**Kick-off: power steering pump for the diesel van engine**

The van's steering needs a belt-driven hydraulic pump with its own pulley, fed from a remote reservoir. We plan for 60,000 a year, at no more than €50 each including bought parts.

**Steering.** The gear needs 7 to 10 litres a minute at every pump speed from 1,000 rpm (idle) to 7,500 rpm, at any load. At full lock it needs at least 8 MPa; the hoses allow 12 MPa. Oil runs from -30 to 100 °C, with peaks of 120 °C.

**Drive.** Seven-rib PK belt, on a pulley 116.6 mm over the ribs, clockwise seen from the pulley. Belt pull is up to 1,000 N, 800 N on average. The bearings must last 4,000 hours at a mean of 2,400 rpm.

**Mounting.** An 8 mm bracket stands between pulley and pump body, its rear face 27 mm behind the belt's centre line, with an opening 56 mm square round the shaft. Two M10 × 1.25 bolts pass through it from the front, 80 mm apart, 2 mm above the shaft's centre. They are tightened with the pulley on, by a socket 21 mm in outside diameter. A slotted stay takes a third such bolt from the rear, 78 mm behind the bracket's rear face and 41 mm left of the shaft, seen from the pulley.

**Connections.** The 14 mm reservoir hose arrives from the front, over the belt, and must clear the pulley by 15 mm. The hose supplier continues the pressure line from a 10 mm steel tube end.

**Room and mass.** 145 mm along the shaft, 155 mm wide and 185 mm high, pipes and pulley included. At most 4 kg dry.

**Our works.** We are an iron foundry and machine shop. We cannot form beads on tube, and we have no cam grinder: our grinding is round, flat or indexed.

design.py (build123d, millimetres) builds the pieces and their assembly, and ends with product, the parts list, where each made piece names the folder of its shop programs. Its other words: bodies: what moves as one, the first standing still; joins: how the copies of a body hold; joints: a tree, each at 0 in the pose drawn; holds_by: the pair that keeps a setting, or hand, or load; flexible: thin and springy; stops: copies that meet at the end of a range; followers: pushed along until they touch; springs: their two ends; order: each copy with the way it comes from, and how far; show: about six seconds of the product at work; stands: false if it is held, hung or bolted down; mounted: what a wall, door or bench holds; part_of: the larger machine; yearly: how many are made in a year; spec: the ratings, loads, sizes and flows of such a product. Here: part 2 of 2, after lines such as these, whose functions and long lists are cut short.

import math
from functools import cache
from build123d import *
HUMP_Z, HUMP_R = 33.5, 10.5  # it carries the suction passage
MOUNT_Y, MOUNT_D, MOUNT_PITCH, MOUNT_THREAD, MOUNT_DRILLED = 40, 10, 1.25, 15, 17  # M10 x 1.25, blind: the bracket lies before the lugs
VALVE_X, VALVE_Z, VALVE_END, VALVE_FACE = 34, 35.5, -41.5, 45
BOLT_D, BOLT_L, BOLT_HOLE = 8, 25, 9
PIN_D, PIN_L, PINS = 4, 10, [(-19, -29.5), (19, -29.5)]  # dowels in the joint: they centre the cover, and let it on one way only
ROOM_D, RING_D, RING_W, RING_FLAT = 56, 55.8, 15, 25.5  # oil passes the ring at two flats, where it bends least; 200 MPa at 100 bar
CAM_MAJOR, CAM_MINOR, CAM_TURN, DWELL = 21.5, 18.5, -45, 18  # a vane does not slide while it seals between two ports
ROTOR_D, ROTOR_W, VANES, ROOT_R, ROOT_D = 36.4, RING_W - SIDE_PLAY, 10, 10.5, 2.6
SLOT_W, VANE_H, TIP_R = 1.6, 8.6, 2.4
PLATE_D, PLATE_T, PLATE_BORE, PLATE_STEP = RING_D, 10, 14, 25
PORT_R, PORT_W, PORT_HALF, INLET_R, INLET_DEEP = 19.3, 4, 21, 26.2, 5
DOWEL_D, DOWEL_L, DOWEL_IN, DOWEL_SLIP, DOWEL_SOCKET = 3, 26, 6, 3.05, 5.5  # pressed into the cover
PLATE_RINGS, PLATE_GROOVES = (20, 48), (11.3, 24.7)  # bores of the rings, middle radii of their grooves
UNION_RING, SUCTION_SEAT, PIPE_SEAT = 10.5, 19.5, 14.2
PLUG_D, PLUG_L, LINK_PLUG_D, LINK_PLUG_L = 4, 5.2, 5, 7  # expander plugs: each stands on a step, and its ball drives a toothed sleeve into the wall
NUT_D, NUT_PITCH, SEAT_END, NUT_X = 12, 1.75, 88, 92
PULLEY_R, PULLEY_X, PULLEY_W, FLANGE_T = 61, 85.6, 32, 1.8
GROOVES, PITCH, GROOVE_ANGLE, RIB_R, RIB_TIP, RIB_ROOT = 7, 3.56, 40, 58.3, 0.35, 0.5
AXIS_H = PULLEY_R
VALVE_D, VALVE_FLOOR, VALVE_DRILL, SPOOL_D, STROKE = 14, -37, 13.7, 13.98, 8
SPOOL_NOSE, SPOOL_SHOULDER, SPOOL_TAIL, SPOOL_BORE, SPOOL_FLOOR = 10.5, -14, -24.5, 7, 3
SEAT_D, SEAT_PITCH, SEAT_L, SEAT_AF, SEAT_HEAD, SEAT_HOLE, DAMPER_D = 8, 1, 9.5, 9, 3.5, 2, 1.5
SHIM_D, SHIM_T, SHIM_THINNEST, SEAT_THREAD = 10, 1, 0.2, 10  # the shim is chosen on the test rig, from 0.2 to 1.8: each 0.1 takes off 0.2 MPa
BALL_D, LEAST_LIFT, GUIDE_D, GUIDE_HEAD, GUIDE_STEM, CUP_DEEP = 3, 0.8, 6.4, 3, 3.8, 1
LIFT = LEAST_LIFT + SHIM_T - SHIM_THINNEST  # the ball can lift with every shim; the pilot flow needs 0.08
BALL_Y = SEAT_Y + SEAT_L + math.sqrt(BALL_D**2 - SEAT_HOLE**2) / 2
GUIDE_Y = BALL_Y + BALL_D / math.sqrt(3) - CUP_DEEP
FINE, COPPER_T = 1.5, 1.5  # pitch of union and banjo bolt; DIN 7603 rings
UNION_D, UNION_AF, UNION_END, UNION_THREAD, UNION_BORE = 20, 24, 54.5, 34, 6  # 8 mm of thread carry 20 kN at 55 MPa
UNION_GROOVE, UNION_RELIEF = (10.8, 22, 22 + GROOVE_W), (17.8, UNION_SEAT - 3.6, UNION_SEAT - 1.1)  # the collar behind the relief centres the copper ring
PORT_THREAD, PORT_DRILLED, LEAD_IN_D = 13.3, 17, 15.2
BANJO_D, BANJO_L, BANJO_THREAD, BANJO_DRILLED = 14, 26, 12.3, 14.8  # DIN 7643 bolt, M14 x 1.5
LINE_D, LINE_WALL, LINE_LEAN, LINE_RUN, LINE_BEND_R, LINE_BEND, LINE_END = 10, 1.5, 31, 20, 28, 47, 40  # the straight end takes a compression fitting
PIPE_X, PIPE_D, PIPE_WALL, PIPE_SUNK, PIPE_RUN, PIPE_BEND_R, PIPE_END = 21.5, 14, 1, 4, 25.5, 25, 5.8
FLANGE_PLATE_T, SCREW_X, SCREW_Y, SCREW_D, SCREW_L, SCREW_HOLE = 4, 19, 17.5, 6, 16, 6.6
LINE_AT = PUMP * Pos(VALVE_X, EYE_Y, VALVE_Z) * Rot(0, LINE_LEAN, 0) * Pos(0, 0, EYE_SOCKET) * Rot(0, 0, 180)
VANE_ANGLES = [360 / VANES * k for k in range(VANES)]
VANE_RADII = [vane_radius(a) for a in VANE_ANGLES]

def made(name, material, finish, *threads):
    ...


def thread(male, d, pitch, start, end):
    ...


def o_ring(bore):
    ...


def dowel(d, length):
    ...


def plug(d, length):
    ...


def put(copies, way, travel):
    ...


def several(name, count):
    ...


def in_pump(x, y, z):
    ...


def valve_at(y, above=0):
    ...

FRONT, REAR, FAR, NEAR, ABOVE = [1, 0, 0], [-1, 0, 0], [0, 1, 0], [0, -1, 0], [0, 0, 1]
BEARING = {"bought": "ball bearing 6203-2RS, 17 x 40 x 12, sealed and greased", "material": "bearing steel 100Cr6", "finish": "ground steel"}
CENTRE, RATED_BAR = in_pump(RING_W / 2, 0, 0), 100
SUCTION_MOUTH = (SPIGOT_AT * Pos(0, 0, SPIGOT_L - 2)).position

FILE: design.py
PRESSURE_MOUTH = (LINE_AT * Pos(LINE_BEND_R, 0, LINE_RUN) * Rot(0, LINE_BEND, 0) * Pos(-LINE_BEND_R, 0, LINE_END - 2)).position

product = {
    "name": "Power steering vane pump",
    "yearly": 60000,
    "part_of": "van engine",
    "stands": False,
    "mounted": ["Housing-1", "Cover-1"],

    "pieces": {
        **made("Housing", "cast iron", "#68696b paint", thread(False, UNION_D, FINE, (VALVE_X, VALVE_FACE, VALVE_Z), (VALVE_X, VALVE_FACE - PORT_THREAD, VALVE_Z))),
        **made("Cover", "cast iron", "#68696b paint"),
        **made("Pulley", "cast iron", "#4a4640 paint"),
        **made("Shaft", "alloy steel 42CrMo4", "ground steel"),
        **made("Rotor", "sintered steel", "ground steel"),
        **made("Vane", "tool steel O1", "ground steel"),
        **made("Cam ring", "sintered steel", "ground steel"),
        **made("Side plate", "sintered steel", "ground steel"),
        **made("Spool", "case-hardening steel 16MnCr5", "ground steel", thread(False, SEAT_D, SEAT_PITCH, (0, 0, SPOOL_TAIL), (0, 0, SPOOL_TAIL + SEAT_THREAD))),
        **made("Relief seat", "bolt steel 23MnB4", "steel", thread(True, SEAT_D, SEAT_PITCH, (0, 0, SEAT_PITCH), (0, 0, SEAT_L))),
        **made("Ball guide", "cold-heading steel C10C", "steel"),
        **made("Flow spring", "spring steel", "steel"),
        **made("Relief spring", "spring steel", "steel"),
        **made("Union", "free-cutting steel 11SMnPb30", "blackened steel", thread(True, UNION_D, FINE, (0, 0, UNION_THREAD), (0, 0, UNION_RELIEF[1])),
               thread(False, BANJO_D, FINE, (0, 0, UNION_END), (0, 0, UNION_END - BANJO_THREAD))),
        **made("Banjo eye", "mild steel S235", "#4a4438 paint"),
        **made("Pressure pipe", "mild steel S235", "#4a4438 paint"),
        **made("Suction flange", "steel DC01", "#77766e paint"),
        **made("Suction pipe", "mild steel S235", "#4a4438 paint"),
        **made("Hose spigot", "mild steel S235", "#b8964e zinc"),
        "Cover bolt": {"bought": f"ISO4017 M{BOLT_D}x{BOLT_L}"},
        "Cover washer": {"bought": f"ISO7089 M{BOLT_D}"},
        "Flange bolt": {"bought": f"ISO4017 M{SCREW_D}x{SCREW_L}"},
        "Flange washer": {"bought": f"ISO7089 M{SCREW_D}"},
        "Lock washer": {"bought": "spring lock washer M6, DIN 127 B, 6.1 x 11.8 x 1.6", "material": "zinc steel", "finish": "zinc steel"},
        "Dowel": dowel(DOWEL_D, DOWEL_L),
        "Cover dowel": dowel(PIN_D, PIN_L),
        "Cover O-ring": {"bought": "O-ring 62 x 2, NBR 70", "material": "rubber NBR", "finish": "black rubber"},
        "Inner O-ring": o_ring(PLATE_RINGS[0]),
        "Outer O-ring": o_ring(PLATE_RINGS[1]),
        "Union O-ring": o_ring(UNION_RING),
        "Suction O-ring": o_ring(PIPE_D),
        "Bush": {"bought": "wrapped composite bush 10 x 12 x 12, with oil groove", "material": "mild steel strip with sintered bronze and PTFE lining", "finish": "tin-plated steel"},
        "Lip seal": {"bought": "rotary shaft seal 17 x 30 x 7, type A, fkm, low-temperature grade for -30 C", "material": "rubber FKM", "finish": "black rubber", "grams": 7.4},
        "Bearing inner ring": BEARING,
        "Bearing outer ring": BEARING,
        "Circlip": {"bought": "bore circlip DIN 472 40 x 1.75, groove 42.5 x 1.85", "material": "spring steel", "finish": "blackened spring steel", "flexible": True},
        "Key": {"bought": "parallel key DIN6885 A 5 x 5 x 16, steel C45", "material": "steel C45", "finish": "steel"},
        "Pulley nut": {"bought": "serrated flange nut M12, class 8, zinc plated, DIN 6923", "material": "steel, class 8", "finish": "zinc steel",
                       "threads": [thread(False, NUT_D, NUT_PITCH, (0, 0, 0), (0, 0, 12))]},
        "Ball plug": plug(PLUG_D, PLUG_L),
        "Link plug": plug(LINK_PLUG_D, LINK_PLUG_L),
        "Relief ball": {"bought": f"BALL {BALL_D}"},

        "Relief shim": {"bought": f"precision shim ring {SEAT_D} x {SHIM_D} x {SHIM_T}, steel, in steps of 0.1", "material": "spring steel", "finish": "steel"},
        "Union washer": {"bought": "flat sealing ring DIN 7603 20 x 24 x 1.5, copper, for M20", "material": "copper, annealed", "finish": "copper"},
        "Banjo washer": {"bought": "flat sealing ring DIN 7603 14 x 20 x 1.5, copper, for M14", "material": "copper, annealed", "finish": "copper"},
        "Banjo bolt": {"bought": "banjo bolt DIN 7643 M14 x 1.5", "material": "steel", "finish": "zinc steel",
                       "threads": [thread(True, BANJO_D, FINE, (0, 0, -BANJO_L / 2), (0, 0, -BANJO_L))]},
    },
    "bodies": {
        "frame": ["Housing-1"],
        "rotor": ["Shaft-1", "Rotor-1", "Bearing inner ring-1", "Key-1", "Pulley-1", "Pulley nut-1"],  # the rotor floats on its splines
        **{f"vane {k + 1}": [f"Vane-{k + 1}"] for k in range(VANES)},
        "spool": ["Spool-1", "Relief seat-1", "Relief shim-1"],
        "relief": ["Relief ball-1", "Ball guide-1"],  # only the spring keeps the ball in its cup
    },

    "joins": [
        ["Bush-1", "Cover-1", "press"], ["Lip seal-1", "Housing-1", "press"],  # both are sold oversize, and drawn as fitted
        ["Ball plug-1", "Housing-1", "press"], ["Link plug-1", "Housing-1", "press"],  # both are expanded in their holes, and drawn as set
        ["Cover dowel-1", "Housing-1", "press"], ["Cover dowel-2", "Housing-1", "press"], ["Dowel-1", "Cover-1", "press"], ["Dowel-2", "Cover-1", "press"],
        ["Bearing inner ring-1", "Shaft-1", "press"],
        ["Relief seat-1", "Spool-1", "glue"],  # screwed home on its shim, with thread locker
        ["Suction pipe-1", "Suction flange-1", "braze"], ["Hose spigot-1", "Suction pipe-1", "braze"], ["Pressure pipe-1", "Banjo eye-1", "braze"],
    ],
    "joints": [
        {"name": "pulley", "type": "hinge", "on": "frame", "moves": "rotor", "at": CENTRE, "axis": REAR},
        *[{"name": f"vane {k + 1}", "type": "slide", "on": "rotor", "moves": f"vane {k + 1}", "at": list(Vector(CENTRE) + way * r), "axis": list(way),
           "range": [CAM_MINOR - TIP_R - r - 0.1, CAM_MAJOR - TIP_R - r + 0.1], "holds_by": "load"}
          for k, r in enumerate(VANE_RADII) for way in [Vector(FAR).rotate(Axis.X, VANE_ANGLES[k])]],
        {"name": "spool", "type": "slide", "on": "frame", "moves": "spool", "at": valve_at(0), "axis": NEAR, "range": [0, STROKE]},
        {"name": "relief", "type": "slide", "on": "spool", "moves": "relief", "at": valve_at(BALL_Y), "axis": FAR, "range": [0, LIFT]},
    ],
    # No spring or weight: centrifugal force, then outlet oil under the vanes, keeps them on the cam
    "followers": [{"joint": f"vane {k + 1}", "between": [f"Vane-{k + 1}", "Cam ring-1"], "toward": 1} for k in range(VANES)],
    "stops": [
        {"joint": "spool", "at": 0, "between": ["Spool-1", "Union-1"]},
        {"joint": "spool", "at": STROKE, "between": ["Relief seat-1", "Housing-1"]},
        {"joint": "relief", "at": 0, "between": ["Relief ball-1", "Relief seat-1"]},
        {"joint": "relief", "at": LIFT, "between": ["Ball guide-1", "Spool-1"]},
    ],
    "springs": [
        {"copy": "Flow spring-1", "from": ["frame", valve_at(VALVE_FLOOR)], "to": ["spool", valve_at(SPOOL_SHOULDER)]},
        {"copy": "Relief spring-1", "from": ["relief", valve_at(GUIDE_Y + GUIDE_HEAD)], "to": ["spool", valve_at(SPOOL_FLOOR)]},
    ],
    "order": [
        {"group": "suction", "steps": [{"put": ["Suction flange-1"]}, put("Suction pipe-1", ABOVE, 15), put("Hose spigot-1", FRONT, 10)]},
        {"group": "banjo", "steps": [{"put": ["Banjo eye-1"]}, put("Pressure pipe-1", list(Vector(ABOVE).rotate(Axis.Y, LINE_LEAN)), 10)]},
        {"put": ["Housing-1"]},
        put("Ball plug-1", ABOVE, 10), put("Link plug-1", FAR, 25), put(several("Cover dowel", 2), REAR, 10), put("Lip seal-1", FRONT, 35),
        {"group": "shaft", "steps": [{"put": ["Shaft-1"]}, put("Bearing inner ring-1, Bearing outer ring-1", FRONT, 55), put("Key-1", FAR, 10)]},
        put("@shaft", FRONT, 95), put("Circlip-1", FRONT, 45),
        {"group": "plate", "steps": [{"put": ["Side plate-1"]}, put("Inner O-ring-1, Outer O-ring-1", FRONT, 10)]},
        {"group": "cover", "steps": [{"put": ["Cover-1"]}, put("Bush-1", FRONT, 20), put(several("Dowel", 2), FRONT, 10), put("Cover O-ring-1", FRONT, 25),
                                     put("Cam ring-1", FRONT, 25), put("Rotor-1", FRONT, 25), put(several("Vane", VANES), FRONT, 25), put("@plate", FRONT, 10)]},
        put("@cover", REAR, 45), put(several("Cover washer", 4), REAR, 15), put(several("Cover bolt", 4), REAR, 35),
        {"group": "spool", "steps": [{"put": ["Spool-1"]}, put("Relief spring-1", NEAR, 30), put("Ball guide-1", NEAR, 30), put("Relief ball-1", NEAR, 15),
                                     put("Relief shim-1", NEAR, 10), put("Relief seat-1", NEAR, 15)]},
        put("Flow spring-1", FAR, 85), put("@spool", FAR, 80),
        {"group": "union", "steps": [{"put": ["Union-1"]}, put("Union washer-1", NEAR, 40), put("Union O-ring-1", NEAR, 20)]},
        put("@union", FAR, 40),
        put("Suction O-ring-1", ABOVE, 10), put("@suction", ABOVE, 15),
        put(several("Flange washer", 2), ABOVE, 10), put(several("Lock washer", 2), ABOVE, 10), put(several("Flange bolt", 2), ABOVE, 22),
        put("Pulley-1", FRONT, 45), put("Pulley nut-1", FRONT, 20),
        put("Banjo washer-1", FAR, 20), put("@banjo", FAR, 20), put("Banjo washer-2", FAR, 10), put("Banjo bolt-1", FAR, 30),
    ],
    "spec": {
        "grams": 3290,
        "mates": [[copy, f"M{MOUNT_D}x{MOUNT_PITCH}"] for copy in ("Housing-1", "Cover-1")],
        "loads": [{"on": "Pulley-1", "newtons": 1000, "way": NEAR, "at": [PULLEY_X, RIB_R, AXIS_H]}, {"joint": "pulley", "newton_metres": 17},
                  *[{"in": copy, "bar": RATED_BAR} for copy in ("Housing-1", "Union-1", "Pressure pipe-1")]],
        "flows": [{"of": "oil", "bar": 1, "in": list(SUCTION_MOUTH), "out": in_pump(-INLET_DEEP / 2, INLET_R, 0), "bore": 6},
                  {"of": "oil", "bar": RATED_BAR, "in": in_pump(RING_W + PLATE_T / 2, 0, PORT_R), "out": list(PRESSURE_MOUTH), "bore": 3},
                  {"of": "oil", "bar": RATED_BAR, "in": valve_at(SPOOL_NOSE - 2, 5), "out": in_pump(PIPE_X, 0, HUMP_Z), "open": {"spool": STROKE}, "shut": {"spool": 0}}],
    },
    "show": [
        {"move": {"pulley": 360}, "seconds": 2, "steady": True},
        {"move": {"pulley": 900, "spool": STROKE}, "seconds": 1.5, "steady": True},
        {"move": {"pulley": 1440, "spool": STROKE / 2, "relief": LIFT}, "seconds": 1.5, "steady": True},
        {"move": {"pulley": 1800, "spool": 0, "relief": 0}, "seconds": 1.5, "steady": True},
    ],
}
